# Benchtop rotary glue dispensing robot, twin table

**Who and why**
- Factories that lay round glue beads, such as on loudspeaker rims and diaphragms. They run the robots daily and repair them with their own fitters.
- One operator loads one table while the other is glued. The needle is tilted, and has to face the wall of the work all round the bead.

**Targets**
- Working range 600 x 400 mm, with 120 mm of height.
- 500 mm/s level, 200 mm/s up and down, and 600°/s of turning between needle and work, through a full circle.
- Payload 10 kg on each table, 5 kg on the vertical axis.
- Returns to a point within 0.05 mm.
- By hand: needle tilt from upright to 50°, and at least 35 mm of adjustment in its distance from the turning axis.

**Must fit**
- 300 ml aluminium cartridge: 47 mm across, 226 mm long with its 11 mm nose, M15 x 1.5. Changed without tools. Air up to 8.5 bar.
- 230 V, 350 W.
- Bench space 1,050 wide x 700 deep x 900 mm high, including moving parts but not hoses. At most 90 kg.

**Use**
- Indoor workshop, two shifts. Dripping glue must not reach the tables' guides or drives.
- One stop button cuts motor power. Nothing may drop, and power returns only after a separate reset.
- Guarding is part of the buyer's cell.
- Wear parts come from the trade, and repairs are done with the robot standing on its bench.

**Volume and maker**
- 400 a year.
- The maker builds desktop automation. It has assembly, electronics, sawing, milling and turning, with suppliers for castings, extrusions, sheet metal, welding, moulding, grinding, coating and circuit boards.

---

**Who moves where**

The work must come forward to the operator, and the head must serve two tables. I compare a bridge that travels over fixed tables with a fixed bridge over travelling tables. I estimate the head at 10.7 kg, plus 5 kg payload; beam and columns add 13 kg. At 3 m/s² a travelling bridge needs 28.7 x 3 = 86 N, and it passes over the operator's hands. A table with 10 kg of work moves 11.3 kg and needs 34 N. The bridge stays fixed. The tables run front to back (Y1, Y2), the head runs along the beam (X), and height (Z) and turning (R) sit in the head.

Turning the work instead would take two turntables, each with its bead centred. A 10 kg disc 200 across has 0.05 kg m²; the arm with its valve has about 0.004. One turning needle serves both tables.

**One drive for four axes**

A ball screw of 10 mm lead would turn at 3,000 rpm for 500 mm/s, where a stepper has little torque left. A 20-tooth pulley of 3 mm pitch gives 60 mm a turn, so 500 rpm. At that speed a 1.9 N m NEMA 23 motor on 24 V still gives about 0.7 N m, and on a pitch radius of 9.55 mm that is 73 N. X needs 15.7 x 3 = 47 N. With 6,400 microsteps a turn, one step is 0.0094 mm.

Z uses the same motor size, pulley and idler, so the fitter stocks few kinds of part. Slide and payload weigh 8.4 kg, or 82 N, against 99 N at 200 mm/s. That leaves 17 N, or 2 m/s² before friction: the thinnest margin here. A belt doesn't hold a dead load, so the Z motor has a power-off brake of 1.3 N m, and the load asks 0.78.

At each end the slide meets two rubber buffers, 1 mm past its travel. The loaded head brings 15.7 x 0.5² / 2 = 2.0 J; I reckon on 2.5 J in 5 mm for the pair.

**Keeping glue off the Y guides**

Bellows would fold to about 100 mm at each end. With 400 of travel and a slide of 90 that makes 690, and the control panel in front adds 68: too long for the bench. Instead a fixed, crowned cover runs the whole length, and the saddle passes under it and rises on both sides to the table. The housing is 569 long.

The bed is an extrusion with a belt channel and two miniature 12 rails in milled seats. A shorter length of the same profile stands upright as the Z bed. Together that is 1.4 m a machine, or 560 m a year from one die.

**The bridge and its twist**

The head hangs in front of the beam, so the beam twists more than it sags. Payload and head make about 29 N m. Behind the rails the beam is a closed box, 100 high and 44 deep, with J about 1.1 x 10⁶ mm⁴. At mid-span the twist is 14,500 x 380 / (26,000 x 1.1 x 10⁶) = 0.0002 rad. The motor's window weakens one end, so I allow 0.1 mm at the nozzle with Z down. It is the same on every pass, so it affects accuracy rather than repeatability. An open channel of these walls would twist many times more. The rails are miniature 15, 56 apart, with two blocks each: 29 / 0.056 = 520 N a rail.

The hollow columns stand outside the base. The left one is the datum, with a round hole and a slot at each joint. The right one has a single pin at each joint, so it doesn't fight the left.

**Turning without a rotary union**

A union in the glue path would have to be cleaned or thrown away with each set glue. I let the hoses wind up and turn R back after each circle. A plain stop pin would cost its own width out of the full turn, so a dog rolls a 10 mm ball along a short arc, and R stops at 185° each way.

A NEMA 17 motor drives the spindle 3:1. At 600°/s it gives about 0.8 N m, which brings 0.004 kg m² to speed in about 0.05 s, hose drag apart. The shaft runs in two 6002 bearings 171 apart, preloaded by a wave washer. If an axis stalls with the needle against the work, about 190 N, after friction, acts up to 185 below the lower bearing. That gives 35 N m, or 130 N/mm² in the 14 mm shaft. I take 420 stainless, tempered to a yield of 500.

The arm sweeps a radius of 142. Behind it are the columns, 178 from the axis, and the hung pendant, 145 away. So the pendant clears by 3 mm.

**The cartridge**

The holder sits on the X part of the head, so Z doesn't lift it. At 8.5 bar the 46 mm bore pushes 0.85 x 1,662 = 1,410 N into the threads. The tube is thinnest at its thread relief, 0.85 mm, where this makes 10 N/mm². The nose comes out through the base, so glue wets only cartridge, coupling, hose and valve. A slide valve vents the holder, the cap unscrews by hand, and the cartridge stands 21 out of the tube to be pulled by. Whoever forgets to vent has 1,410 N under the cap, so its thread must be longer and slotted, to let the air past the plug while full turns still hold.

**Making it, 400 a year**

Long pieces with a constant section are 6063 extrusions, sawn and then milled only where something seats. Saddles, tables, carriage and R platform are 6061 plate, milled in few set-ups. Decks are 5 mm laser-cut steel, which carries the Y beds and takes threads; the tray is 2 mm zinc-plated steel, so that it earths what is screwed to it. The spindle and the holder's round parts are turned. Castings would need tooling and the same machining.

**Wires, air and the stop**

Mains goes only from the inlet through the switch to the 24 V, 350 W supply. Two force-guided relays in series feed the motors, and only the reset button brings power back. The brake closes in 20 ms, while capacitors keep the Z driver holding for 40. Y wiring stays in the base. The X motor's cable climbs the right column; the head's lines climb the left one into a drag chain, where two air lines and three cables take 27 of its 30 mm.

**Building and mending**

Frame, fascia and decks come first, then the Y units, and only then tray and feet under them; bridge, Z unit, spindle, chain, head cover, arm and air unit follow. Card, fuse and drivers lie under two hatches that lift out between the Y housings once the tables are run to the other end. A Y belt costs 32 screws: table 4, cover 4, saddle 18, and 2 each for face plate, tensioner and belt clamp. A Y motor can drop only 27 mm before it meets the tray, and its pulley stands 29 up. The pulley's set screws are only 7.5 up, so they come out under the deck, and the pulley is pushed up off the shaft. The motor is then 76 + 21 = 97 tall and goes out at the back, where 103 are free with the rear panel off.

**Against the brief**

- Range 600 x 400 x 120: met. Upright, the needle could go 2 below the table top, so the controller must limit it; at 60° it stops 19 above.
- Speeds: met on motor torque, to be tested with full hoses.
- Payloads: 10 kg met. 5 kg on Z to be tested, as only 17 N is left for friction and acceleration.
- 0.05 mm return: to be tested. There are no encoders, so lost steps go unseen until homing.
- Tilt: met, 0 to 60°.
- Distance adjustment: 42 with the valve tilted 20° or more. Missed upright, where the knob meets the shaft clamp and leaves 23. Arm and slot must be 35 - 23 = 12 longer, and 3 more to keep the knob free, to stand further out; that sweeps 142 + 15 = 157, so the pendant must hang elsewhere.
- Cartridge: met. 8.5 bar: the holder is strong enough, with sealing to be tested, but in use it's missed. The needle valve's cylinder takes 7 bar at most and shares the first regulator, so the cartridge gets no more than 7. The valve's air needs a regulator of its own that stops at 7.
- 230 V, 350 W: met; a 10 A fuse holds the 24 V side to 240 W.
- Bench space: met, 942 x 639 x 808 with the longer arm's sweep.
- Mass: met, about 75 kg by estimate.
- Stop and reset: met by the circuit, to be tested. The brake sits on the motor, so a broken Z belt would still let the slide fall. A spring-applied brake must grip the slide itself once an encoder there parts from the motor's steps, after a break or a stall; its weight comes off the 17 N. I haven't drawn any of the changes named here yet; all of them must be in before release.
- Drips on Y: met by the cover, to be tested. The X slits are open above and below, with only the blocks' wipers behind them.
- Trade wear parts: met. Repair on the bench: met for belts, fuse, card, drivers and Y motors; missed for the supply, whose screws come from below. It needs a carrier hooked in at the front and screwed down behind, to slide out at the back, as a cross member covers its front edge.
- Guarding: left to the cell.
- 400 a year: the processes suit it; not costed.

design.py (build123d, millimetres) builds the pieces and their assembly, and ends with product, the parts list, where each made piece names the folder of its shop programs. Its other words: bodies: what moves as one, the first standing still; joins: how the copies of a body hold; joints: a tree, each at 0 in the pose drawn; stops: copies that meet at the end of a range; loops: pins that close a linkage; couples: gears, screws, belts and cables; followers: pushed along until they touch; cables: drawn only; order: each copy with the way it comes from, and how far; show: about six seconds of the product at work; pushed: stays until it is moved on; carries: the load of its use; yearly: how many are made in a year; spec: the ratings, loads, sizes and flows of such a product; drives: what moves each axis; tools: tool points with their payload. Part 1 of 4:

FILE: design.py
"""Benchtop rotary glue dispensing robot: two Y tables, an X bridge, and a Z slide with an R spindle in the head."""

import math
from collections import defaultdict, namedtuple
from contextlib import contextmanager

from build123d import *


# Base. x = 0 is its middle, y = 0 the deck's front edge.
BASE_W, DECK_L, DECK_Z, DECK_T = 760, 560, 130, 5
FOOT_D, FOOT_H, FOOT_PAD = 40, 20, 6
SHEET_T, THIN_T, STOUT_T = 2, 1.2, 3  # brackets are bent to a radius of their thickness
FRAME_Z = FOOT_H + SHEET_T
CHEEK_W = 30
CHEEK_X, INNER_W = (BASE_W - CHEEK_W) / 2, BASE_W - 2 * CHEEK_W
SLOT_ZS, PORT_ZS, PORT_IN, WAY_Z = (42, 110), (56, 96), 4, 76  # the cheeks' T-slots, screw ports and cable way
CROSS_W, CROSS_H, CROSS_PORT, CROSS_YS = 40, 30, 8, (20, 260, 425)
HATCH_W, HATCH_SEAM, HATCH_SCREW, DECK_GAP = 214, 248, 70, 0.5  # the deck's middle lifts off in two lengths, between the Y housings
CROSS_Z = DECK_Z - DECK_T - CROSS_H / 2
SLOPE, NOSE_Y, NOSE_Z, CHIN_Y, CHIN_Z, FASCIA_WALL, END_CAP_T = 25, -68, 76, -47, 64, 3, 6
FASCIA_PORTS = [(-60, 87), (-6.5, 119.8), (-8, 29)]
FASCIA_BOLTS = (-300, -90, 90, 280)
BUTTON_XS, STOP_X, BUTTON_DOWN = (-142, 128, 188, 310), 250, 30
ROCKER_X, SOCKET_X, SWITCH_Z, SOCKET_SCREWS, SOCKET_FLANGE = 254, -260, 43, 25, 1
FRONT_FOOT, REAR_FOOT_Y = (332, -22), 535
TRAY_YS, TRAY_XS = (50, 200, 350, 510), (-200, 0, 200)
SUPPLY_AT, CARD_AT, BOARD_AT = (0, 488), (0, 99), (0, 198)  # all under the hatches
FASCIA_EARTH, DECK_EARTH, HATCH_EARTH = (310, -22), (208, 340), (0, 505)
TRAY_EARTHS = {"inlet": (290, 470, 90), "panel": (320, 485, 90), "supply": (225, 469, 180),
               "fascia": (300, 310, -90), "deck": (300, 340, 180), "hatch": (300, 370, 90)}  # a stud for each lead: x, y and the lug's direction
DRIVER_XS, DRIVER_Y, DRIVER_HOLES = (-84, -42, 0, 42, 84), 342, 112  # Z, R, Y1, Y2, X
DRIVER_H, DRIVER_PLUG_X, DRIVER_PLUGS = 75, 9, {"signals": (-29, 36), "supply": (2, 12), "motor": (22, 22)}  # each plug's middle and length
SUPPLY_HOLES, CARD_HOLES, BOARD_SIZE, STANDOFF_H = (150, 50), (170, 100), (170, 80), 10
SUPPLY_SCREW_IN = 4  # a screw that enters the supply deeper can touch live parts
BOARD_HOLES = [(x, y) for x in (-80, 20, 80) for y in (-35, 35)]
BOARD_PLUGS = {"supply": (65, 30), "card": (-54, -30), "head": (-18, -30), "fan": (8, -30), "stop": (38, -30), "reset": (64, -30), **{k: (17 * k - 62, 30) for k in range(5)}}
FAN_X, FAN_HOLES, INLET_X, INLET_SCREWS, PANEL_EARTH = -270, 71.5, 280, 40, (328, DECK_L, WAY_Z)
AIR_X, AIR_YS, AIR_SHELF_Z, AIR_PORT_Z, AIR_WAYS = 408, (70, 312), 114, 96, (180, 425)
PENDANT_X, PENDANT_Y, PENDANT_T = -352, 405, 32
HANGER_Y, PENDANT_STUD_ZS, HOOK_BACK, HOOK_ZS = PENDANT_Y + PENDANT_T + 2, (200, 300), 24, (215, 285)

# Bridge
COLUMN_W, COLUMN_D, COLUMN_Y, COLUMN_TOP, COLUMN_WALL = 30, 80, 478, 590, 8
COLUMN_X, COLUMN_FRONT, CAP_SCREW = (BASE_W + COLUMN_W) / 2, COLUMN_Y - COLUMN_D / 2, 35
BEAM_H, BEAM_Z, BEAM_FLOOR_Y, BEAM_LIP_Y = 100, 540, 474, 452
BEAM_BACK = COLUMN_Y + COLUMN_D / 2
BEAM_HOLLOW, BEAM_WALL, PILOT_DEEP = 68, 4, 2
FOOT_BOLTS = [(COLUMN_Y + dy, z) for dy in (-21, 21) for z in SLOT_ZS]
# The left column is the datum, with a round hole and a slot at each joint. The right one has only the first pin of each pair.
FOOT_DOWELS = [(COLUMN_Y - 21, PORT_ZS[0]), (COLUMN_Y + 21, PORT_ZS[1])]
BEAM_BOLTS = [(y, BEAM_Z + dz) for y in (473, 500) for dz in (-41, 41)]
BEAM_DOWELS = [(487, BEAM_Z + dz) for dz in (-41, 41)]
PINS = {-1: 2, 1: 1}
BEAM_WAY_Y, WAY_D, X_CABLE_OUT, X_CABLE_HOLE = 494.5, 24, 6.2, 7
BEAM_COVER_H, BEAM_COVER_T, BEAM_COVER_SCREWS = 80, 8, (810, 32)

# Linear axes. In an axis's frame x runs from mid-travel toward the motor, and z = 0 is the floor of the belt's channel.
HEAD_X, TABLE_X = -177, 168
Rail = namedtuple("Rail", "width height pitch top block_w block_l holes seat spread blocks")
RAIL_12 = Rail(12, 8, 25, 13, 27, 34.7, (15, 20), 6, 36, 24)  # miniature 12 rail
RAIL_15 = Rail(15, 10, 40, 16, 32, 42.1, (20, 25), 8, 28, 44)  # miniature 15 rail
Run = namedtuple("Run", "travel at motor idler end slide_l slide_mid rail rail_l")
Y_RUN = Run(400, -152, 250, -239, 281, 90, 23, RAIL_12, 504)
X_RUN = Run(600, HEAD_X, 351, -351, BASE_W / 2, 118, 30, RAIL_15, 750)
Z_RUN = Run(120, 60, 141, -99, 171, 90, 23, RAIL_12, 224)
Y_MID, Z_MID, Z_FLOOR_Y = 278, 613, 424
BED_W, BED_FLOOR, BED_WALL_H, BED_PORT, BED_BOLT, CHANNEL_W = 118, 3, 18, (50, 2), 24, 38
Y_BED_BOLTS = (-200, -70, 60, 195)
MOTOR_DOWN, BELT_H, BELT_W, CLAMP_TOP = 8, 11.5, 15, 24
PULLEY_TEETH, BELT_PITCH, BELT_LAND, BELT_BACK = 20, 3, 0.38, 0.8  # HTD 3M: 60 mm a turn
PITCH_R = PULLEY_TEETH * BELT_PITCH / (2 * math.pi)
NEMA23_HOLES, NEMA23_PILOT, NEMA17_HOLES, NEMA17_PILOT = 47.14, 38.1, 31, 22
FORK_BACK, FORK_GAP, JACK = 22, 7, 7  # idler to the fork's back, room to draw it, jack screws off the middle
CLAMP_L, CLAMP_SCREWS, VANE_SCREWS, PINCH_XS = 30, [(-11, 3.5), (11, 3.5)], [(-4, 10), (4, 10)], (-8, 8)
CLAMP_X = -6  # on the slide, so that the clamp stays 8 from both idler and sensor at the ends of the travel
SENSOR_AHEAD, SENSOR_LEAD, SENSOR_HOLES = 21, -2, [(9, -3.5), (9, 3.5)]
# The slide meets two buffers end on, OVERRUN past its travel. The pair takes 2.5 J in 5; the loaded head brings 2.0 J at full speed.
OVERRUN, BUFFER_D, BUFFER_L, BUFFER_Y, BUFFER_STUD = 1, 10, 10, 25, 6
SLIDE_UNDER, SLIDE_TOP = RAIL_12.seat + RAIL_12.top, 28
SADDLE_W, SADDLE_GAP, SADDLE_LOW, SADDLE_TOP, HOUSING_W, END_T, END_H, FACE_SCREWS = 142, 122, 10, 36, 120, 8, 32, (45, 8.5)
Y_COVER_T, Y_COVER_SCREW = 4, 18
TABLE_W, TABLE_L, TABLE_T, TABLE_GRID, TABLE_SCREWS, TABLE_DOWELS = 200, 148, 9, 25, (72, 132), [(-12, -66), (12, 66)]
CARRIAGE_H, CARRIAGE_T, RIB_W, CARRIAGE_DOWEL = 108, 10, 10, 13
RIB_Y, RIB_TOP = (CARRIAGE_H - RIB_W) / 2, BEAM_FLOOR_Y - Z_FLOOR_Y - BED_FLOOR

# Head. x counts from its middle.
HEAD_FRONT, HEAD_BACK, HEAD_R, HEAD_PLATE_T = 215, Z_FLOOR_Y + BED_FLOOR, 4, 8  # deep enough for the arm to turn in front of the pendant
HEAD_LOW, HEAD_HIGH = Z_MID + Z_RUN.idler - FORK_BACK - FORK_GAP, Z_MID + Z_RUN.end  # between its plates
COVER_YS, COVER_ROW_Y, COVER_ZS = (234, 285, 345), 412, (492, 566, 640, 714)
LID_Y = 297  # behind this, the left side is a service lid
WINDOW_X, WINDOW_Z, BRACKET_Z = -38, 750, 652
SOLENOID_Y, JUNCTION_AT = 264, (35, 325)
POST_W, POST_T, POST_SCREW = 40, 10, 12
POST_Y = HEAD_FRONT + THIN_T + POST_T / 2
GROMMET_AT, BULKHEAD_AT, BULKHEAD_D, BULKHEAD_NECK = (232, 617), (-33, 628), 14, 6
HOLDER_Y, HOLDER_Z, HOLDER_L, HOLDER_D, HOLDER_BORE = HEAD_FRONT - 48, 558, 232, 52, 48
CAP_D, CAP_H, CAP_ROOF, BASE_CAP_D, BASE_CAP_H, BASE_CAP_LIP = 55, 38, 4, 53, 11, 2
CARTRIDGE_D, CARTRIDGE_BORE, CARTRIDGE_L, NECK_D, NECK_PITCH, NECK_L = 47, 46, 215, 15, 1.5, 11  # trade 300 ml cartridge with an M15 x 1.5 nose
RING_Z, RING_H, RING_D, RING_SCREW, RING_BOLT = 616, 20, 62, 32, 14
G18, G18_PITCH, G18_CORE = 9.73, 0.907, 8.8  # G1/8 pipe thread

# R spindle
R_X, R_Y, SLIDE_W = -27, HEAD_FRONT + 45, 108
# Heights count from R_Z, the motor's face.
PLATFORM_LOW, PLATFORM_TOP, PLATFORM_RIB, PLATFORM_FRONT, PLATFORM_STEP, PLATFORM_RIB_X = -7, 5, 18, -25, 28, 18
PLATFORM_MID, PLATFORM_DOWEL = (PLATFORM_LOW + PLATFORM_TOP) / 2, 36
PLATFORM_BOLTS = [(x, PLATFORM_MID) for x in (-47, -25, 25, 47)] + [(x, PLATFORM_RIB - 6) for x in (-47, -25)]
R_Z, R_REACH = Z_MID + Z_RUN.at + CLAMP_X - PLATFORM_MID, Z_FLOOR_Y - SLIDE_TOP - R_Y
R_HOUSING_D, R_HOUSING_BORE, R_PILOT_D, R_HOUSING_SCREWS = 45, 30, 44, (34, 17)
R_HOUSING_TOP, R_HOUSING_LOW = PLATFORM_LOW + PILOT_DEEP, HEAD_LOW - HEAD_PLATE_T - R_Z  # with Z up it ends flush with the head
R_BEARING_BORE, R_BEARING_D, R_BEARING_W = 15, 32, 9  # 6002
WAVE_H, CLIP_T, CLIP_GROOVE_D, CLIP_GROOVE_W = 1.6, 1.2, 33.7, 1.3  # the wave washer is 3.0 high when free; DIN 472 circlip
R_UPPER, R_LOWER = R_HOUSING_TOP - WAVE_H - R_BEARING_W, R_HOUSING_LOW + 4  # the bearings' undersides
R_TEETH, R_BELT_PITCH, R_CENTRES, R_BELT_UP = (60, 20), 2, 58.61, 17  # GT2 belt, 200 long
R_PULLEY_UP, R_VANE_UP, R_SENSOR_Y, R_BRACKET_SCREWS = 10.5, 31, 30, [(0, 44), (10, 44)]
R_CABLE_WAY, R_CABLE_D, R_COIL_R = (72.4, 54), 5, 20  # where the motor's cable is tied down on the platform, and its coil above
R_TIE_LOOP = (R_CABLE_D, PLATFORM_TOP - PLATFORM_LOW + R_CABLE_D)
STOP_BALL, STOP_R, STOP_RUN, DOG_T, DOG_W = 10, 17, 33, 5, 6  # the ball's run, in degrees each way, lets R turn 185 degrees each way
R_COLLAR_LOW = R_UPPER + R_BEARING_W
R_COLLAR_L = R_PULLEY_UP - DOG_T - R_COLLAR_LOW
SHAFT_D, SHAFT_BODY_D, JOURNAL_D, SHAFT_END_Z = 14, 18, 12, 401
R_COLLAR = (JOURNAL_D + 0.2, SHAFT_BODY_D)

# Arm and valve. x and y count from the R axis.
GRIP_W, GRIP_TOP, GRIP_LOW, GRIP_SCREWS = 48, 459, 376, [(x, z) for x in (-16, 16) for z in (429, 453)]
ARM_Y, ARM_T, ARM_TOP, ARM_H, ARM_TAIL, ARM_SCREW, REACH_TRAVEL = 18, 6, 423, 38, -20, 12, 42
ARM_SLOT_Z = ARM_TOP - ARM_H / 2
PIVOT_X, PIVOT_Z, PIVOT_BORE, SECTOR_R, ARC_R, ARC_ENDS = 54, 338, 5.1, 85, 64, (20, 80)
TILT, TILT_LAG, TILT_T = 32, 10, 6  # the valve from upright; its clamp screw trails it by TILT_LAG
VALVE_W, VALVE_TIP, VALVE_SCREWS, VALVE_AIR, VALVE_INLET, NEEDLE_LIFT = 24, -42, (28, 46), (38, 70), 7, 2
VALVE_SPLIT, VALVE_NECK_D, VALVE_NECK_L = 19, 10, 6  # the chamber screws into the cylinder, M10 x 1

# Drag chain, 18 x 40 outside, R48
LINKS, LINK_PITCH, LINK_BEND, CHAIN_H, CHAIN_W, CHAIN_Y = 34, 25, 30, 18, 40, 497
CHAIN_FIXED, CHAIN_MOVING, CHAIN_SLOT_X = (-298, COLUMN_TOP + CHAIN_H / 2), (-20, 684), -333  # its end pins; the second on the head
CHAIN_SCREWS = [(-16, -9), (-16, 9)]
TONGUE_XS, TONGUE_W, TONGUE_ZS = (-12, -2), 25, (-7.5, -3)  # each end bracket's tongue, which the leads are tied to
TIE_W, TIE_T, TIE_HEAD = 2.5, 1, (5, 4.7, 3.6)  # 2.5 nylon cable tie
CHAIN_TIE_X, CHAIN_TIE_LOOP = -6, (27.6, 10.5)

UP, DOWN, LEFT, RIGHT, FRONT, BACK = (0, 0, 1), (0, 0, -1), (-1, 0, 0), (1, 0, 0), (0, -1, 0), (0, 1, 0)
BOTH, CUT = (-1, 1), Mode.SUBTRACT
PITCH = {3: 0.5, 4: 0.7, 5: 0.8, 6: 1, 8: 1.25}
CORE = {3: 2.5, 4: 3.3, 5: 4.2, 6: 5, 8: 6.8}
CLEAR = {3: 3.4, 4: 4.5, 5: 5.5, 6: 6.6, 8: 9}
SEAT = {3: 6.5, 4: 7.5, 5: 9.5, 6: 11, 8: 14}
TIGHT, EASY, DOWEL_SLACK = -0.02, 0.02, 1.5  # dowel reamers, under and over the pin, and the play along a dowel's slot
LEAD_IN = 0.5
CLINCH, STUD_HOLE = 4.2, 4.05  # holes for M3 self-clinching nuts and standoffs, and for M4 studs
UNC4, UNC4_PITCH, UNC4_CORE = 2.85, 0.635, 2.3  # 4-40 UNC, as on D-sub hoods


# ---------------------------------------------------------------- Features

def aim(point, way):
    """A place at point whose z points along way."""
    return Plane(origin=point, z_dir=way).location


def four(sides, z=0, centre=(0, 0)):
    """The corners of a rectangle at height z."""
    return [(centre[0] + i * sides[0] / 2, centre[1] + j * sides[1] / 2, z) for i in BOTH for j in BOTH]


def span(size):
    return size if isinstance(size, tuple) else (-size / 2, size / 2)


def block(x, y, z, mode=Mode.ADD):
    """A box; each size is a pair of limits, or a length about 0."""
    limits = [span(x), span(y), span(z)]
    with Locations(tuple((a + b) / 2 for a, b in limits)):
        Box(*(abs(b - a) for a, b in limits), mode=mode)


def rod(d, along, points=((0, 0, 0),), way=UP, mode=Mode.ADD):
    """A cylinder at each point, between two limits along way."""
    a, b = span(along)
    with Locations(*[aim(p, way) * Pos(0, 0, (a + b) / 2) for p in points]):
        Cylinder(d / 2, abs(b - a), mode=mode)


def hexagon(flats, along, mode=Mode.ADD):
    with BuildSketch(Plane.XY.offset(along[0])) as outline:
        RegularPolygon(flats / 2, 6, major_radius=False)
    extrude(outline.sketch, along[1] - along[0], mode=mode)


def turned(*profile, mode=Mode.ADD):
    """A body of revolution about z through (diameter, z) points."""
    with BuildSketch(Plane.XZ) as half:
        with BuildLine():
            Polyline(*[(d / 2, z) for d, z in profile], close=True)
        make_face()
    revolve(half.sketch, Axis.Z, mode=mode)


def patch(x, y, r=0, mode=Mode.ADD):
    """A rectangle in a sketch, sized like block."""
    (x0, x1), (y0, y1) = sorted(span(x)), sorted(span(y))
    with Locations(((x0 + x1) / 2, (y0 + y1) / 2)):
        RectangleRounded(x1 - x0, y1 - y0, r, mode=mode) if r else Rectangle(x1 - x0, y1 - y0, mode=mode)


def rounded(*corners):
    """A face through (x, y) or (x, y, corner radius) points, anticlockwise."""
    with BuildSketch() as shape:
        Polygon(*[c[:2] for c in corners], align=None)
        for x, y, r in (c for c in corners if len(c) > 2):
            fillet(shape.vertices().sort_by_distance((x, y, 0))[0], r)
    return shape.sketch


def drill(points, way, d, depth):
    """Holes from a face that looks along way."""
    rod(d, (-depth, 0), points, way, CUT)


def tap(points, way, m, depth, blind=True):
    drill(points, way, m, depth)
    if blind:
        drill(points, way, CORE[m], depth + 3 * PITCH[m])


def counterbore(points, way, m, depth, sink):
    drill(points, way, CLEAR[m], depth)
    drill(points, way, SEAT[m], sink)


def countersink(points, way, m, depth):
    """For ISO 10642 heads."""
    with Locations(*[aim(p, way) for p in points]):
        CounterSinkHole(CLEAR[m] / 2, 1.12 * m, depth, 90)


def dowel_slot(pins, way, d):
    """For the second of two pins. It points at the first, so that their distance needn't agree."""
    first, second = map(Vector, pins)
    with BuildSketch(Plane(second, second - first, way)) as slot:
        SlotCenterToCenter(DOWEL_SLACK, d + EASY)
    return slot.sketch


def dowel_seats(pins, way, d, depth):
    drill(pins[:1], way, d + EASY, depth)
    if len(pins) > 1:
        extrude(dowel_slot(pins, way, d), -depth, mode=CUT)


def angle_section(leg_x, leg_y, t=SHEET_T):
    """A bent strip whose outer corner is the origin; the legs' signs give their directions."""
    with BuildSketch() as section:
        add(rounded((0, 0, 2 * t), (abs(leg_x), 0), (abs(leg_x), t), (t, t, t), (t, abs(leg_y)), (0, abs(leg_y))))
        for leg, about in ((leg_x, Plane.YZ), (leg_y, Plane.XZ)):
            if leg < 0:
                mirror(about=about, mode=Mode.REPLACE)
    return section.sketch


# ---------------------------------------------------------------- Hole patterns that two pieces share

PANEL = Pos(0, 0, DECK_Z) * Rot(SLOPE, 0, 0) * Pos(0, -BUTTON_DOWN, 0)
DECK_SCREWS = [(s * TABLE_X + dx, y, DECK_Z) for s in BOTH for dx in (-40, 40) for y in CROSS_YS]
HATCH_SCREWS = [(s * HATCH_SCREW, y, DECK_Z) for s in BOTH for y in CROSS_YS[1:]]
FRONT_HATCH_SCREWS = [(s * HATCH_SCREW, CROSS_YS[0], DECK_Z) for s in BOTH]
SLIDE_CLAMP_SCREWS = [(CLAMP_X + x, y) for x, y in CLAMP_SCREWS]
TRAY_SCREWS = [(s * (CHEEK_X - PORT_IN), y, FOOT_H) for s in BOTH for y in TRAY_YS] + [(x, FRONT_FOOT[1], FOOT_H) for x in TRAY_XS]
FEET = [(s * x, y, FOOT_H) for s in BOTH for x, y in (FRONT_FOOT, (CHEEK_X - PORT_IN, REAR_FOOT_Y))]
REAR_SCREWS = [(s * (CHEEK_X - PORT_IN), DECK_L + SHEET_T, z) for s in BOTH for z in PORT_ZS]
FAN_SCREWS = [(x, DECK_L + SHEET_T, z) for x, z, _ in four((FAN_HOLES, FAN_HOLES), 0, (FAN_X, WAY_Z))]
DRIVER_SCREWS = [(x, DRIVER_Y + s * DRIVER_HOLES / 2, FRAME_Z) for x in DRIVER_XS for s in BOTH]
STANDOFFS = four(CARD_HOLES, FRAME_Z, CARD_AT) + [(BOARD_AT[0] + x, BOARD_AT[1] + y, FRAME_Z) for x, y in BOARD_HOLES]
CLAMP_BOLT = (ARC_R * math.sin(math.radians(TILT_LAG)), ARC_R * math.cos(math.radians(TILT_LAG)))
SOLENOID_SCREWS = [(9, SOLENOID_Y + dy, HEAD_HIGH) for dy in (-8, 8)]
JUNCTION_SCREWS = [(JUNCTION_AT[0], JUNCTION_AT[1] + dy, HEAD_HIGH) for dy in (-21, 21)]


def at_z(points, z):
    return [(p[0], p[1], z) for p in points]


def shifted(points, way, by):
    return [tuple(Vector(p) + Vector(way) * by) for p in points]


def anchor(run):
    """Where the face lies that the jack screws pull the idler toward."""
    return run.idler - FORK_BACK - FORK_GAP


def rail_xs(run):
    count = int((run.rail_l - 12) // run.rail.pitch) + 1
    return [(k - (count - 1) / 2) * run.rail.pitch for k in range(count)]


def rail_screws(run):
    return [(x, s * run.rail.spread, run.rail.seat) for s in BOTH for x in rail_xs(run)]


def block_screws(rail, z):
    return [p for c in four((2 * rail.blocks, 2 * rail.spread)) for p in four(rail.holes, z, c)]


def buffer_posts(run):
    """The face that each pair of buffers stands on, the way it looks, and the length of their standoffs."""
    foot = (run.travel + run.slide_l) / 2 + OVERRUN + BUFFER_L
    return [(anchor(run), RIGHT, round(-anchor(run) - foot)), (run.end, LEFT, round(run.end - foot))]


def sensor_x(run):
    return run.travel / 2 + SENSOR_AHEAD


def motor_screws(run, z):
    return four((NEMA23_HOLES, NEMA23_HOLES), z, (run.motor, 0))


def axis_holes(run, floor, deep):
    """What every bed has for its rails, sensor and pulley."""
    tap(rail_screws(run), UP, 3, 9, blind=deep > 9)
    tap([(sensor_x(run) + x, y, 0) for x, y in SENSOR_HOLES], UP, 3, floor, blind=False)
    drill([(sensor_x(run) + SENSOR_LEAD, 0, 0)], UP, 4.5, floor)
    drill([(run.motor, 0, 0)], UP, 25, floor)


# ---------------------------------------------------------------- Base

def cheek_section(side):
    """Extrusion with a T-slot on top and two on its outer side."""
    with BuildSketch() as section:
        patch(CHEEK_W, (FRAME_Z, DECK_Z), 1)
        patch(CHEEK_W - 8, (WAY_Z - 14, WAY_Z + 14), 2, CUT)
        patch(8, (DECK_Z - 3, DECK_Z), mode=CUT)
        patch(16, (DECK_Z - 8, DECK_Z - 2.5), 1, CUT)
        for z in SLOT_ZS:
            patch((side * 12, side * CHEEK_W / 2), (z - 4.5, z + 4.5), mode=CUT)
            patch((side * 7, side * 12.5), (z - 8, z + 8), 1, CUT)
        with Locations(*[(-side * PORT_IN, z) for z in PORT_ZS]):
            Circle(CORE[5] / 2, mode=CUT)
    return section.sketch


def make_cheek(side):
    out, face = (side, 0, 0), side * CHEEK_W / 2
    with BuildPart() as cheek:
        extrude(Plane.XZ * cheek_section(side), DECK_L, dir=BACK)
        counterbore([(face, y + s * CROSS_PORT, CROSS_Z) for y in CROSS_YS for s in BOTH], out, 6, CHEEK_W, 15)
        tap([(-face, y, z) for y, z in FOOT_BOLTS], (-side, 0, 0), 8, 22, blind=False)
        drill([(face, y, z) for y, z in FOOT_DOWELS[: PINS[side]]], out, 6 + TIGHT, 10)
        drill([(face, COLUMN_Y, WAY_Z)], out, WAY_D, CHEEK_W)
        tap([(-side * PORT_IN, y, FRAME_Z) for y in TRAY_YS], DOWN, 4, 10)
        tap([(-side * PORT_IN, REAR_FOOT_Y, FRAME_Z)], DOWN, 8, 23)
        tap([(-side * PORT_IN, DECK_L, z) for z in PORT_ZS], BACK, 5, 12, blind=False)
        if side > 0:  # the air unit's screws and tubes
            tap([(face, y + dy, PORT_ZS[1]) for y in AIR_YS for dy in (-12, 12)], out, 4, 10)
            drill([(face, y, WAY_Z) for y in AIR_WAYS], out, 9, CHEEK_W)
    return cheek.part


def make_left_cheek():
    return make_cheek(-1)


def make_right_cheek():
    return make_cheek(1)


def cross_member_section():
    with BuildSketch() as section:
        patch(CROSS_W, CROSS_H, 1)
        with GridLocations(22, 17.5, 2, 2):
            RectangleRounded(12, 6.5, 1.5, mode=CUT)
        with GridLocations(2 * CROSS_PORT, 0, 2, 1):
            Circle(CORE[6] / 2, mode=CUT)
    return section.sketch


def make_cross_member():
    with BuildPart() as member:
        extrude(Plane.YZ * cross_member_section(), INNER_W / 2, both=True)
        for s in BOTH:
            tap([(s * INNER_W / 2, k * CROSS_PORT, 0) for k in BOTH], (s, 0, 0), 6, 18, blind=False)
        tap([(x, 0, CROSS_H / 2) for x, y, _ in DECK_SCREWS + HATCH_SCREWS if y == CROSS_YS[1]], UP, 5, 13)
        drill([(x, CROSS_W / 2, 0) for x in FASCIA_BOLTS], BACK, CLEAR[5], CROSS_W)
    return member.part


def fascia_outline():
    """Sloping panel, round nose and set-back upright face."""
    brow = DECK_Z + NOSE_Y * math.tan(math.radians(SLOPE))
    return rounded((0, FRAME_Z), (0, DECK_Z), (NOSE_Y, brow, 16), (NOSE_Y, NOSE_Z, 14), (CHIN_Y, CHIN_Z, 10), (CHIN_Y, FRAME_Z))


def fascia_section():
    with BuildSketch() as section:
        add(fascia_outline())
        with BuildSketch(mode=CUT):
            add(fascia_outline())
            offset(amount=-FASCIA_WALL)
            patch((CHIN_Y, 0), (FRAME_Z, FRAME_Z + 8), mode=CUT)  # flange for the feet
            patch((-6, 0), (CROSS_Z - 5, DECK_Z), mode=CUT)  # flange for the cross member
        patch((-10, 0), (FRAME_Z + 8, CROSS_Z - 5), mode=CUT)
        for port, toward_wall in zip(FASCIA_PORTS, (180, 90 + SLOPE)):
            with Locations(Pos(*port) * Rot(0, 0, toward_wall)):
                patch((0, 6), 11)
        with Locations(*FASCIA_PORTS):
            Circle(5.5)
            Circle(CORE[4] / 2, mode=CUT)
    return section.sketch


def switch_windows():
    with BuildSketch(Plane.XZ.offset(-CHIN_Y)) as windows:
        with Locations((ROCKER_X, SWITCH_Z)):
            RectangleRounded(28.7, 22, 1.6)  # for the 31 x 25 rocker
        with Locations((SOCKET_X, SWITCH_Z)):
            RectangleRounded(20.5, 11.4, 2.5)  # DE-9 cut-out, IEC 60807
    return windows.sketch


def make_fascia():
    half, normal = BASE_W / 2 - END_CAP_T, Plane(PANEL).z_dir
    with BuildPart() as fascia:
        extrude(Plane.YZ * fascia_section(), half, both=True)
        drill([(PANEL * Pos(x, 0)).position for x in BUTTON_XS], normal, 19.2, FASCIA_WALL + 1)
        drill([(PANEL * Pos(STOP_X, 0)).position], normal, 22.3, FASCIA_WALL + 1)
        extrude(switch_windows(), FASCIA_WALL, dir=BACK, mode=CUT)
        tap([(SOCKET_X + s * SOCKET_SCREWS / 2, CHIN_Y, SWITCH_Z) for s in BOTH], FRONT, UNC4, FASCIA_WALL, blind=False)
        tap([(x, 0, CROSS_Z) for x in FASCIA_BOLTS], BACK, 5, 6, blind=False)
        tap([(x, FRONT_FOOT[1], FRAME_Z) for x in TRAY_XS], DOWN, 4, 8, blind=False)
        tap([(s * FRONT_FOOT[0], FRONT_FOOT[1], FRAME_Z) for s in BOTH], DOWN, 8, 8, blind=False)
        drill([(*FASCIA_EARTH, FRAME_Z)], DOWN, STUD_HOLE, 8)
        for s in BOTH:
            tap([(s * half, y, z) for y, z in FASCIA_PORTS], (s, 0, 0), 4, 12, blind=False)
    return fascia.part


def make_fascia_cap():
    with BuildPart() as cap:
        extrude(fascia_outline(), END_CAP_T)
        drill(at_z(FASCIA_PORTS, END_CAP_T), UP, CLEAR[4], END_CAP_T)
    return cap.part


def make_deck(side):
    x = side * TABLE_X
    with BuildPart() as deck:
        block((side * (HATCH_W / 2 + DECK_GAP), side * (INNER_W / 2 - DECK_GAP)), (0, DECK_L), (DECK_Z - DECK_T, DECK_Z))
        countersink([p for p in DECK_SCREWS if p[0] * side > 0], UP, 5, DECK_T)  # all holes lie under the Y bed
        tap([(x + s * BED_BOLT, Y_MID + y, DECK_Z) for y in Y_BED_BOLTS for s in BOTH], UP, 4, DECK_T, blind=False)
        drill(four((NEMA23_HOLES, NEMA23_HOLES), DECK_Z, (x, Y_MID + Y_RUN.motor)), UP, CLEAR[5], DECK_T)
        drill([(x, Y_MID + Y_RUN.motor, DECK_Z)], UP, NEMA23_PILOT + 0.4, DECK_T)
        drill([(x, Y_MID + sensor_x(Y_RUN) - 4, DECK_Z)], UP, 16, DECK_T)
        block((x - 6, x + 6), (Y_MID + sensor_x(Y_RUN), Y_MID + Y_RUN.motor), (0, DECK_Z), CUT)  # room for the sensor's screws
        if side > 0:  # the mains wires run under this half
            drill([(*DECK_EARTH, DECK_Z)], UP, STUD_HOLE, DECK_T)
    return deck.part


def make_left_deck():
    return make_deck(-1)


def make_right_deck():
    return make_deck(1)


def hatch_plate(ends, screws):
    block(HATCH_W, ends, (DECK_Z - DECK_T, DECK_Z))
    countersink(screws, UP, 5, DECK_T)
    tap([(0, sum(ends) / 2, DECK_Z)], UP, 5, DECK_T, blind=False)  # one of its screws goes in here to lift it by


def make_hatch():
    """Over the drivers and the supply's terminals. It lifts straight out with the tables at the front."""
    with BuildPart() as hatch:
        hatch_plate((HATCH_SEAM, DECK_L), HATCH_SCREWS)
        drill([(*HATCH_EARTH, DECK_Z)], UP, STUD_HOLE, DECK_T)
    return hatch.part


def make_front_hatch():
    """Over the card, the board and its fuse: 24 V only, so it has no lead. It lifts straight out with the tables at the back."""
    with BuildPart() as hatch:
        hatch_plate((0, HATCH_SEAM - DECK_GAP), FRONT_HATCH_SCREWS)
    return hatch.part


def make_tray():
    with BuildPart() as tray:
        with BuildSketch(Plane.XY.offset(FOOT_H)):
            patch(BASE_W, (CHIN_Y, DECK_L + SHEET_T), 2)
            with Locations((0, CROSS_YS[1])), GridLocations(14, 0, 24, 1):  # air inlet
                SlotOverall(36, 5, rotation=90, mode=CUT)
        extrude(amount=SHEET_T)
        drill(TRAY_SCREWS + four(SUPPLY_HOLES, FOOT_H, SUPPLY_AT), DOWN, CLEAR[4], SHEET_T)
        drill(at_z(TRAY_EARTHS.values(), FOOT_H), DOWN, STUD_HOLE, SHEET_T)
        drill(FEET, DOWN, CLEAR[8], SHEET_T)
        drill(DRIVER_SCREWS + STANDOFFS, UP, CLINCH, SHEET_T)
    return tray.part


def make_rear_panel():
    with BuildPart() as panel:
        with BuildSketch(Plane.XZ.offset(-DECK_L)):
            patch(BASE_W, (FRAME_Z + 0.5, DECK_Z), 2)
            with Locations((INLET_X, WAY_Z)):
                RectangleRounded(27.5, 32, 1, mode=CUT)  # for a fused IEC C14 inlet
            for k in range(-4, 5):  # fan grille
                with Locations((FAN_X, WAY_Z + 8 * k)):
                    SlotOverall(round(2 * math.sqrt(38**2 - (8 * k) ** 2)), 5, mode=CUT)
            with Locations((0, WAY_Z)), GridLocations(12, 0, 15, 1):
                SlotOverall(50, 4, rotation=90, mode=CUT)
        extrude(amount=-SHEET_T)
        drill(REAR_SCREWS, BACK, CLEAR[5], SHEET_T)
        drill(FAN_SCREWS, BACK, CLEAR[4], SHEET_T)
        drill([PANEL_EARTH], FRONT, STUD_HOLE, SHEET_T)
        drill([(INLET_X + s * INLET_SCREWS / 2, DECK_L + SHEET_T, WAY_Z) for s in BOTH], BACK, CLINCH, SHEET_T)
    return panel.part


def make_interface_board():
    with BuildPart() as board:
        block(*BOARD_SIZE, (0, 1.6))
        drill(at_z(BOARD_HOLES, 1.6), UP, 3.2, 1.6)
    return board.part


def make_air_bracket():
    with BuildPart() as bracket:
        extrude(Plane.XZ * angle_section(47, -26, STOUT_T), 20, both=True)
        drill([(AIR_X - BASE_W / 2, 0, 0)], UP, 28.5, STOUT_T)
        drill([(STOUT_T, y, PORT_ZS[1] - AIR_SHELF_Z) for y in (-12, 12)], RIGHT, CLEAR[4], STOUT_T)
    return bracket.part


def make_pendant_hanger():
    """An angle on the left column's inner face. Two studs, one above the other, keep the pendant from swinging."""
    out, (low, high) = PENDANT_X + BASE_W / 2, PENDANT_STUD_ZS
    with BuildPart() as hanger:
        extrude(Plane.XY.offset(low - 10) * angle_section(out + 10, HOOK_BACK + 8, STOUT_T), high - low + 20, dir=UP)
        drill([(STOUT_T, HOOK_BACK, z) for z in HOOK_ZS], RIGHT, CLEAR[4], STOUT_T)
        tap([(out, 0, z) for z in PENDANT_STUD_ZS], FRONT, 3, STOUT_T, blind=False)
    return hanger.part


# ---------------------------------------------------------------- Y units, and what all linear axes share

def bed_section():
    with BuildSketch() as section:
        patch(BED_W, (-BED_FLOOR, BED_WALL_H), 0.5)
        patch(BED_W - 8, (RAIL_12.seat + 1, 30), 1, CUT)
        patch(CHANNEL_W, (0, 30), 1, CUT)
        with Locations(*[(s * BED_PORT[0], BED_PORT[1]) for s in BOTH]):
            Circle(CORE[4] / 2, mode=CUT)
    return section.sketch


def rail_seat(rail, side):
    """From its inner edge to the shoulder that the rail lies against."""
    return side * (rail.spread - rail.width / 2 - 1), side * (rail.spread + rail.width / 2)


def bed(run):
    """A length of the bed extrusion with its milled rail seats."""
    rail, end = run.rail, run.end
    extrude(Plane.YZ.offset(anchor(run)) * bed_section(), end - anchor(run))
    for s in BOTH:
        block((anchor(run), end), rail_seat(rail, s), (rail.seat, rail.seat + 2), CUT)
    axis_holes(run, BED_FLOOR, rail.seat + BED_FLOOR)
    tap(motor_screws(run, rail.seat + 1), UP, 5, 10, blind=False)
    for x, way in ((anchor(run), LEFT), (end, RIGHT)):
        tap([(x, s * BED_PORT[0], BED_PORT[1]) for s in BOTH], way, 4, 11, blind=False)


def make_y_bed():
    with BuildPart() as part:
        bed(Y_RUN)
        counterbore([(x, s * BED_BOLT, RAIL_12.seat + 1) for x in Y_BED_BOLTS for s in BOTH], UP, 4, 10, 5)
    return part.part


def make_y_end_block():
    with BuildPart() as end:
        block((-END_T, 0), HOUSING_W, (-BED_FLOOR, END_H - BED_FLOOR))
        counterbore([(-END_T, s * y, z) for s in BOTH for y, z in (BED_PORT, (JACK, BELT_H))], LEFT, 4, END_T, 4.4)
        tap([(-END_T, s * FACE_SCREWS[0], FACE_SCREWS[1]) for s in BOTH], LEFT, 3, END_T, blind=False)
        tap([(-END_T, s * BUFFER_Y, Y_RUN.slide_mid) for s in BOTH], LEFT, 4, END_T, blind=False)
        tap([(-END_T / 2, s * Y_COVER_SCREW, END_H - BED_FLOOR) for s in BOTH], UP, 3, 7)
    return end.part


def make_y_face_plate():
    with BuildPart() as plate:
        with BuildSketch():
            patch(HOUSING_W, (0.3 - BED_FLOOR, END_H - BED_FLOOR), 1.5)
        extrude(amount=SHEET_T)
        drill([(s * FACE_SCREWS[0], FACE_SCREWS[1], SHEET_T) for s in BOTH], UP, CLEAR[3], SHEET_T)
    return plate.part


def y_cover_section():
    """Flat in the middle, falling away to both sides so that drips run off."""
    half = HOUSING_W / 2
    return rounded((-half, 0), (half, 0), (half, 2.6, 0.8), (28, Y_COVER_T, 100), (-28, Y_COVER_T, 100), (-half, 2.6, 0.8))


Y_COVER_ENDS = (anchor(Y_RUN) - END_T - SHEET_T, Y_RUN.end + END_T + SHEET_T)
Y_COVER_SCREWS = [(x, s * Y_COVER_SCREW, Y_COVER_T) for x in (anchor(Y_RUN) - END_T / 2, Y_RUN.end + END_T / 2) for s in BOTH]


def make_y_cover():
    with BuildPart() as cover:
        extrude(Plane.YZ.offset(Y_COVER_ENDS[0]) * y_cover_section(), Y_COVER_ENDS[1] - Y_COVER_ENDS[0])
        countersink(Y_COVER_SCREWS, UP, 3, Y_COVER_T)
    return cover.part


def slide_holes():
    """For four 12 blocks and the belt clamp."""
    counterbore(block_screws(RAIL_12, SLIDE_TOP), UP, 3, SLIDE_TOP - SLIDE_UNDER, 4)
    countersink(at_z(SLIDE_CLAMP_SCREWS, SLIDE_TOP), UP, 4, SLIDE_TOP - CLAMP_TOP)


def make_saddle():
    with BuildPart() as saddle:
        with BuildSketch(Plane.YZ):
            patch(SADDLE_W, (SADDLE_LOW, SADDLE_TOP))
            patch(SADDLE_GAP, (SLIDE_TOP, SADDLE_TOP), mode=CUT)  # the cover passes here
            patch(SADDLE_GAP, (SADDLE_LOW, SLIDE_UNDER), mode=CUT)
            patch(CHANNEL_W, (SADDLE_LOW, CLAMP_TOP), mode=CUT)
        extrude(amount=Y_RUN.slide_l / 2, both=True)
        slide_holes()
        tap(four(TABLE_SCREWS, SADDLE_TOP), UP, 4, 10)
        drill(at_z(TABLE_DOWELS, SADDLE_TOP), UP, 4 + TIGHT, 8)
    return saddle.part


def make_table():
    with BuildPart() as table:
        with BuildSketch():
            RectangleRounded(TABLE_L, TABLE_W, 2)
        extrude(amount=TABLE_T)
        grid = [(i * TABLE_GRID, j * TABLE_GRID, TABLE_T) for i in range(-2, 3) for j in range(-3, 4)]
        tap(grid, UP, 4, TABLE_T, blind=False)  # for fixtures
        counterbore(four(TABLE_SCREWS, TABLE_T), UP, 4, TABLE_T, 4.5)
        dowel_seats(at_z(TABLE_DOWELS, TABLE_T), UP, 4, TABLE_T)
    return table.part


FORK_ROOT, FORK_SLOT = -12, (3, 2 * BELT_H - 3)


def make_idler_fork():
    with BuildPart() as fork:
        block((-FORK_BACK, 7), 2 * BELT_H, (0, 2 * BELT_H))
        block((FORK_ROOT, 7), 2 * BELT_H, FORK_SLOT, CUT)
        chamfer(fork.edges().group_by(Axis.X)[-1], LEAD_IN)
        drill([(0, 0, 2 * BELT_H)], UP, 5 + TIGHT, 2 * BELT_H)
        tap([(-FORK_BACK, s * JACK, BELT_H) for s in BOTH], LEFT, 4, 10, blind=False)
    return fork.part


CLAMP_LOW, CLAMP_ROOF, CLAMP_SLOT = 4, 19.5, (PITCH_R - BELT_LAND, PITCH_R - BELT_LAND + 5)
CLAMP_GROOVE_D, CLAMP_GROOVES = 2.2, [((k + 0.5) * BELT_PITCH, CLAMP_SLOT[0] - 0.15, CLAMP_LOW) for k in range(-5, 5)]


def make_belt_clamp():
    """Straddles the belt, whose two ends lie in five grooves each."""
    with BuildPart() as clamp:
        block(CLAMP_L + 1, (-1, 18.5), (CLAMP_LOW, CLAMP_TOP))
        drill(CLAMP_GROOVES, DOWN, CLAMP_GROOVE_D, CLAMP_ROOF - CLAMP_LOW)
        block(CLAMP_L + 1, CLAMP_SLOT, (CLAMP_LOW, CLAMP_ROOF), CUT)
        tap(at_z(CLAMP_SCREWS, CLAMP_TOP), UP, 4, 10)
        tap([(x, -1, z) for x, z in VANE_SCREWS], FRONT, 3, 5.8)
        tap([(x, 18.5, BELT_H) for x in PINCH_XS], BACK, 4, 5, blind=False)
    return clamp.part


def make_pressure_plate():
    with BuildPart() as plate:
        with BuildSketch():
            RectangleRounded(CLAMP_L, BELT_W, 1)
        extrude(amount=SHEET_T)
    return plate.part


def make_home_vane():
    tip = SENSOR_AHEAD - CLAMP_X + 2
    with BuildPart() as vane:
        with BuildSketch():
            add(rounded((-9, 5, 1), (10, 5), (12, 7), (tip, 7, 1), (tip, 15, 1), (-9, 15, 1)))
        extrude(amount=THIN_T)
        drill(at_z(VANE_SCREWS, THIN_T), UP, CLEAR[3], THIN_T)
    return vane.part


# ---------------------------------------------------------------- Bridge

def column_section(side):
    """Hollow for the harness; the bolts bear on its thick inner wall."""
    with BuildSketch() as section:
        patch(COLUMN_W, COLUMN_D, 2)
        patch((side * (COLUMN_WALL - COLUMN_W / 2), side * (COLUMN_W / 2 - 4)), COLUMN_D - 20, 1, CUT)
        with GridLocations(0, 2 * CAP_SCREW, 1, 2):
            Circle(CORE[4] / 2, mode=CUT)
    return section.sketch


def column_pins(side):
    """The dowels of the foot and of the beam, on the column's inner face."""
    return [[(-side * COLUMN_W / 2, y - COLUMN_Y, z) for y, z in pins[: PINS[side]]] for pins in (FOOT_DOWELS, BEAM_DOWELS)]


def make_column(side):
    out, inward, face = (side, 0, 0), (-side, 0, 0), side * COLUMN_W / 2
    with BuildPart() as column:
        extrude(Plane.XY.offset(FRAME_Z) * column_section(side), COLUMN_TOP - FRAME_Z)
        drill([(face, y - COLUMN_Y, z) for y, z in FOOT_BOLTS + BEAM_BOLTS], out, SEAT[8], 5)  # the key goes through here
        drill([(-face, y - COLUMN_Y, z) for y, z in FOOT_BOLTS + BEAM_BOLTS], inward, CLEAR[8], COLUMN_WALL)
        for pins in column_pins(side):
            dowel_seats(pins, inward, 6, COLUMN_WALL)
        tap([(-face, BEAM_FLOOR_Y - X_RUN.slide_mid - COLUMN_Y, BEAM_Z + s * BUFFER_Y) for s in BOTH], inward, 4, BUFFER_STUD + 2)
        drill([(-face, 0, WAY_Z)], inward, WAY_D, COLUMN_WALL + 1)
        cover_x = side * (BEAM_COVER_SCREWS[0] / 2 - COLUMN_X)
        tap([(cover_x, -COLUMN_D / 2, BEAM_Z + s * BEAM_COVER_SCREWS[1] / 2) for s in BOTH], FRONT, 3, 6)
        tap([(0, s * CAP_SCREW, COLUMN_TOP) for s in BOTH], UP, 4, 10, blind=False)
        if side > 0:  # the X motor's cable
            drill([(X_CABLE_OUT, COLUMN_D / 2, BEAM_Z)], BACK, X_CABLE_HOLE, 11)
        else:  # the head's harness, the X belt's jack screws and the pendant's hanger
            drill([(-face, BEAM_WAY_Y - COLUMN_Y, BEAM_Z)], inward, WAY_D, COLUMN_WALL + 1)
            jacks = [(BEAM_FLOOR_Y - BELT_H - COLUMN_Y, BEAM_Z + s * JACK) for s in BOTH]
            drill([(face, y, z) for y, z in jacks], out, CLEAR[8], 5)
            drill([(-face, y, z) for y, z in jacks], inward, CLEAR[4], COLUMN_WALL)
            tap([(-face, HANGER_Y + HOOK_BACK - COLUMN_Y, z) for z in HOOK_ZS], inward, 4, COLUMN_WALL, blind=False)
    return column.part


def make_left_column():
    return make_column(-1)


def make_right_column():
    return make_column(1)


def make_column_cap():
    with BuildPart() as cap:
        with BuildSketch():
            RectangleRounded(COLUMN_W, COLUMN_D, 2)
        extrude(amount=SHEET_T)
        drill([(0, s * CAP_SCREW, SHEET_T) for s in BOTH], UP, CLEAR[4], SHEET_T)
    return cap.part


def beam_section():
    """A closed box behind the web; in front of it the belt's channel, the rail seats and two lips."""
    back = BEAM_FLOOR_Y - BEAM_BACK
    with BuildSketch() as section:
        patch(BEAM_H, (back, BEAM_FLOOR_Y - BEAM_LIP_Y), 1)
        patch(BEAM_H - 10, (RAIL_15.seat + 1, 30), 1, CUT)
        patch(CHANNEL_W, (0, 30), 1, CUT)
        patch(BEAM_HOLLOW, (back + BEAM_WALL, -MOTOR_DOWN), 3, CUT)
        with Locations(*[(z - BEAM_Z, BEAM_FLOOR_Y - y) for y, z in BEAM_BOLTS]):
            Circle(CORE[8] / 2, mode=CUT)
    return section.sketch


def motor_window():
    with BuildSketch(Plane.XY.offset(BEAM_FLOOR_Y - BEAM_BACK)) as window:
        patch((X_RUN.motor - 30, BASE_W / 2 + 10), 60, 5.5)
    return window.sketch


def motor_seat():
    with BuildSketch(Plane.XY.offset(-MOTOR_DOWN)) as seat:
        with Locations((X_RUN.motor, 0)):
            Circle(NEMA23_PILOT / 2 + 0.05)
    return seat.sketch


def chain_window():  # the harness rises into the chain here
    with BuildSketch(Plane.XZ.offset(-BEAM_H / 2)) as window:
        with Locations((CHAIN_SLOT_X, BEAM_FLOOR_Y - CHAIN_Y - 0.5)):
            RectangleRounded(20, 30, 4.5)
    return window.sketch


def make_beam():
    with BuildPart() as beam:
        extrude(Plane.YZ * beam_section(), BASE_W / 2, both=True)
        block(BASE_W, 2 * RAIL_15.spread + RAIL_15.width, (RAIL_15.seat, RAIL_15.seat + 2), CUT)  # rail seats
        axis_holes(X_RUN, MOTOR_DOWN, RAIL_15.seat + MOTOR_DOWN)
        extrude(motor_window(), BEAM_WALL + 1, mode=CUT)
        extrude(motor_seat(), PILOT_DEEP, mode=CUT)
        tap(motor_screws(X_RUN, RAIL_15.seat), UP, 5, RAIL_15.seat + MOTOR_DOWN, blind=False)
        extrude(chain_window(), (BEAM_H - BEAM_HOLLOW) / 2 + 2, mode=CUT)
        tap([(CHAIN_FIXED[0] + x, BEAM_H / 2, BEAM_FLOOR_Y - CHAIN_Y - y) for x, y in CHAIN_SCREWS], BACK, 3, 7)
        for s in BOTH:
            tap([(s * BASE_W / 2, z - BEAM_Z, BEAM_FLOOR_Y - y) for y, z in BEAM_BOLTS], (s, 0, 0), 8, 20, blind=False)
            drill([(s * BASE_W / 2, z - BEAM_Z, BEAM_FLOOR_Y - y) for y, z in BEAM_DOWELS[: PINS[s]]], (s, 0, 0), 6 + TIGHT, 10)
    return beam.part


def beam_cover_section():
    """Flat between its screws, and crowned toward both edges."""
    half = BEAM_COVER_H / 2
    with BuildSketch() as section:
        add(rounded((-half, 0), (half, 0), (half, 4, 2), (26, BEAM_COVER_T, 40), (-26, BEAM_COVER_T, 40), (-half, 4, 2)))
        patch(24, (-2, BEAM_COVER_T - 3), 1, CUT)
        for s in BOTH:
            patch((s * 20, s * (half - 3)), (-2, 2.5), 1, CUT)
    return section.sketch


def make_beam_cover():
    with BuildPart() as cover:
        extrude(Plane.YZ * beam_cover_section(), BASE_W / 2 + COLUMN_W, both=True)
        drill(four(BEAM_COVER_SCREWS, BEAM_COVER_T), UP, CLEAR[3], BEAM_COVER_T)
    return cover.part

def make_x_carriage():
    """Its two ribs reach round the beam's cover to the Z bed."""
    top = CLAMP_TOP + CARRIAGE_T
    with BuildPart() as carriage:
        block(X_RUN.slide_l, CARRIAGE_H, (CLAMP_TOP, RIB_TOP))
        block(X_RUN.slide_l, CARRIAGE_H - 2 * RIB_W, (top, RIB_TOP), CUT)
        counterbore(block_screws(RAIL_15, top), UP, 3, CARRIAGE_T, 3.2)
        counterbore(at_z(SLIDE_CLAMP_SCREWS, top), UP, 4, CARRIAGE_T, 5)
        tap(four((2 * BED_BOLT, 2 * RIB_Y), RIB_TOP), UP, 4, 13)
        drill([(s * CARRIAGE_DOWEL, RIB_Y, RIB_TOP) for s in BOTH], UP, 4 + TIGHT, 11)
    return carriage.part


CHAIN_SHELF_Z = CHAIN_MOVING[1] - CHAIN_H / 2


def make_chain_bracket():
    with BuildPart() as bracket:
        extrude(Plane.YZ.offset(-46) * angle_section(CHAIN_Y + CHAIN_W / 2 - HEAD_BACK, -32), 78, dir=RIGHT)
        drill([(s * BED_BOLT, SHEET_T, BRACKET_Z - CHAIN_SHELF_Z) for s in BOTH], BACK, CLEAR[4], SHEET_T)
        drill([(CHAIN_MOVING[0] + x, CHAIN_Y + y - HEAD_BACK, 0) for x, y in CHAIN_SCREWS], UP, CLINCH, SHEET_T)
    return bracket.part


# ---------------------------------------------------------------- Head

Z_BED_BOLTS = four((2 * RIB_Y, 2 * BED_BOLT), RAIL_12.seat + 1, (BEAM_Z - Z_MID, 0))
Z_BED_DOWELS = [(BEAM_Z + RIB_Y - Z_MID, s * CARRIAGE_DOWEL, 0) for s in BOTH]


def make_z_bed():
    with BuildPart() as part:
        bed(Z_RUN)
        counterbore(Z_BED_BOLTS, UP, 4, 10, 5)
        dowel_seats(Z_BED_DOWELS, UP, 4, BED_FLOOR)
        drill([(BEAM_Z + z - Z_MID, -x, RAIL_12.seat + 1) for x, z in SLIDE_CLAMP_SCREWS], UP, SEAT[4], 10)  # the X belt's clamp is undone through these
        tap([(BRACKET_Z - Z_MID, s * BED_BOLT, RAIL_12.seat + 1) for s in BOTH], UP, 4, 10, blind=False)
        with BuildSketch(Plane.XY.offset(-BED_FLOOR)):  # the harness enters the head
            with Locations((WINDOW_Z - Z_MID, -WINDOW_X)):
                SlotOverall(44, 15)
        extrude(amount=10, mode=CUT)
        for s in BOTH:
            tap([(z - Z_MID, s * BED_W / 2, Z_FLOOR_Y - COVER_ROW_Y) for z in COVER_ZS], (0, s, 0), 3, 4, blind=False)
    return part.part


def make_motor_spacer():
    with BuildPart() as spacer:
        with BuildSketch():
            RectangleRounded(60, 60, 5)
            Circle(NEMA23_PILOT / 2 + 0.2, mode=CUT)
        extrude(amount=DECK_T)
        drill(four((NEMA23_HOLES, NEMA23_HOLES), DECK_T), UP, CLEAR[5], DECK_T)
    return spacer.part


def head_plate(way):
    """Closes an end of the head; it lies on the Z bed at z = 0 and is as thick toward way."""
    far = way[2] * HEAD_PLATE_T
    front = HEAD_FRONT + THIN_T + 0.5
    outline = rounded((-BED_W / 2, front, HEAD_R + 1), (BED_W / 2, front, HEAD_R + 1), (BED_W / 2, HEAD_BACK), (-BED_W / 2, HEAD_BACK))
    extrude(outline, HEAD_PLATE_T, dir=way)
    counterbore([(s * BED_PORT[0], Z_FLOOR_Y - BED_PORT[1], far) for s in BOTH], way, 4, HEAD_PLATE_T, 4.4)
    tap([(s * BUFFER_Y, Z_FLOOR_Y - Z_RUN.slide_mid, far) for s in BOTH], way, 4, HEAD_PLATE_T, blind=False)
    countersink([(s * POST_SCREW, POST_Y, far) for s in BOTH], way, 3, HEAD_PLATE_T)
    for s in BOTH:
        tap([(s * BED_W / 2, y, far / 2) for y in COVER_YS], (s, 0, 0), 3, 7)


def make_head_top():
    with BuildPart() as plate:
        head_plate(UP)
        tap(at_z(SOLENOID_SCREWS + JUNCTION_SCREWS, HEAD_PLATE_T), UP, 3, HEAD_PLATE_T, blind=False)
    return plate.part


def make_head_bottom():
    with BuildPart() as plate:
        head_plate(DOWN)
        counterbore([(s * JACK, Z_FLOOR_Y - BELT_H, -HEAD_PLATE_T) for s in BOTH], DOWN, 4, HEAD_PLATE_T, 4.4)
        drill([(R_X, R_Y, 0)], UP, R_HOUSING_D + 2, HEAD_PLATE_T)
    return plate.part


COVER_SCREWS = [(COVER_ROW_Y, z) for z in COVER_ZS] + [(y, z) for y in COVER_YS for z in (HEAD_LOW - HEAD_PLATE_T / 2, HEAD_HIGH + HEAD_PLATE_T / 2)]


def make_head_cover():
    half = BED_W / 2 + THIN_T
    with BuildPart() as cover:
        with BuildSketch(Plane.XY.offset(HEAD_LOW - HEAD_PLATE_T)):
            patch(2 * half, (HEAD_FRONT, HEAD_BACK + 20), HEAD_R + THIN_T)
            patch(BED_W, (HEAD_FRONT + THIN_T, HEAD_BACK + 20), HEAD_R, CUT)
            patch(2 * half, (HEAD_BACK, HEAD_BACK + 20), mode=CUT)
            patch((-half, 0), (LID_Y, HEAD_BACK), mode=CUT)
        extrude(amount=HEAD_HIGH - HEAD_LOW + 2 * HEAD_PLATE_T)
        for s in BOTH:
            drill([(s * half, y, z) for y, z in COVER_SCREWS], (s, 0, 0), 3.6, THIN_T)
        drill([(-half, *GROMMET_AT)], LEFT, 14, THIN_T)
        drill([(s * RING_BOLT, HEAD_FRONT, RING_Z + RING_H / 2) for s in BOTH], FRONT, CLEAR[5], THIN_T)
        drill([(BULKHEAD_AT[0], HEAD_FRONT, BULKHEAD_AT[1])], FRONT, BULKHEAD_D + 0.5, THIN_T)
    return cover.part


def make_head_lid():
    with BuildPart() as lid:
        with BuildSketch():
            patch((LID_Y + 0.5, HEAD_BACK), (HEAD_LOW - HEAD_PLATE_T, HEAD_HIGH + HEAD_PLATE_T), 1)
        extrude(amount=THIN_T)
        drill([(y, z, THIN_T) for y, z in COVER_SCREWS if y > LID_Y], UP, CLEAR[3], THIN_T)
    return lid.part


def make_holder_post():
    """Stands behind the cover, and takes the holder's load to both head plates."""
    front = -POST_T / 2
    with BuildPart() as post:
        block(POST_W, POST_T, (HEAD_LOW, HEAD_HIGH))
        drill([(s * RING_BOLT, front, RING_Z + RING_H / 2) for s in BOTH], FRONT, CLEAR[5], POST_T)
        for z, way in ((HEAD_LOW, DOWN), (HEAD_HIGH, UP)):
            tap([(s * POST_SCREW, 0, z) for s in BOTH], way, 3, 7)
    return post.part


SLIDE_BOLTS = [(CLAMP_X + z - PLATFORM_MID, -x) for x, z in PLATFORM_BOLTS]
SLIDE_DOWELS = [(CLAMP_X, -s * PLATFORM_DOWEL, SLIDE_TOP) for s in BOTH]


def make_z_slide():
    thick = SLIDE_TOP - SLIDE_UNDER
    with BuildPart() as slide:
        block(Z_RUN.slide_l, SLIDE_W, (SLIDE_UNDER, SLIDE_TOP))
        block(Z_RUN.slide_l, CHANNEL_W, (SLIDE_UNDER, CLAMP_TOP), CUT)
        slide_holes()
        counterbore(at_z(SLIDE_BOLTS, SLIDE_UNDER), DOWN, 4, thick, 4.4)
        dowel_seats(SLIDE_DOWELS, UP, 4, thick)
    return slide.part


PLATFORM_XS = (-SLIDE_W / 2 - R_X, SLIDE_W / 2 - R_X)


def platform_outline():
    left, right = PLATFORM_XS
    return rounded((left, PLATFORM_FRONT, 20), (right, PLATFORM_FRONT, 3), (right, R_REACH), (left, R_REACH))


def r_motor_seat():
    with BuildSketch() as seat:
        patch((R_CENTRES - 26, PLATFORM_XS[1] + 8), (PLATFORM_FRONT - 8, -PLATFORM_FRONT), 6.5)
    return seat.sketch


def ball_track():
    """A greased arc about the shaft, so that the dog rolls the ball along and can't wedge it against the wall."""
    with BuildSketch() as track:
        with BuildLine(mode=Mode.PRIVATE) as path:
            CenterArc((0, 0), STOP_R, 90 - STOP_RUN, 2 * STOP_RUN)
        SlotArc(path.edges()[0], STOP_BALL + 0.2)
    return track.sketch
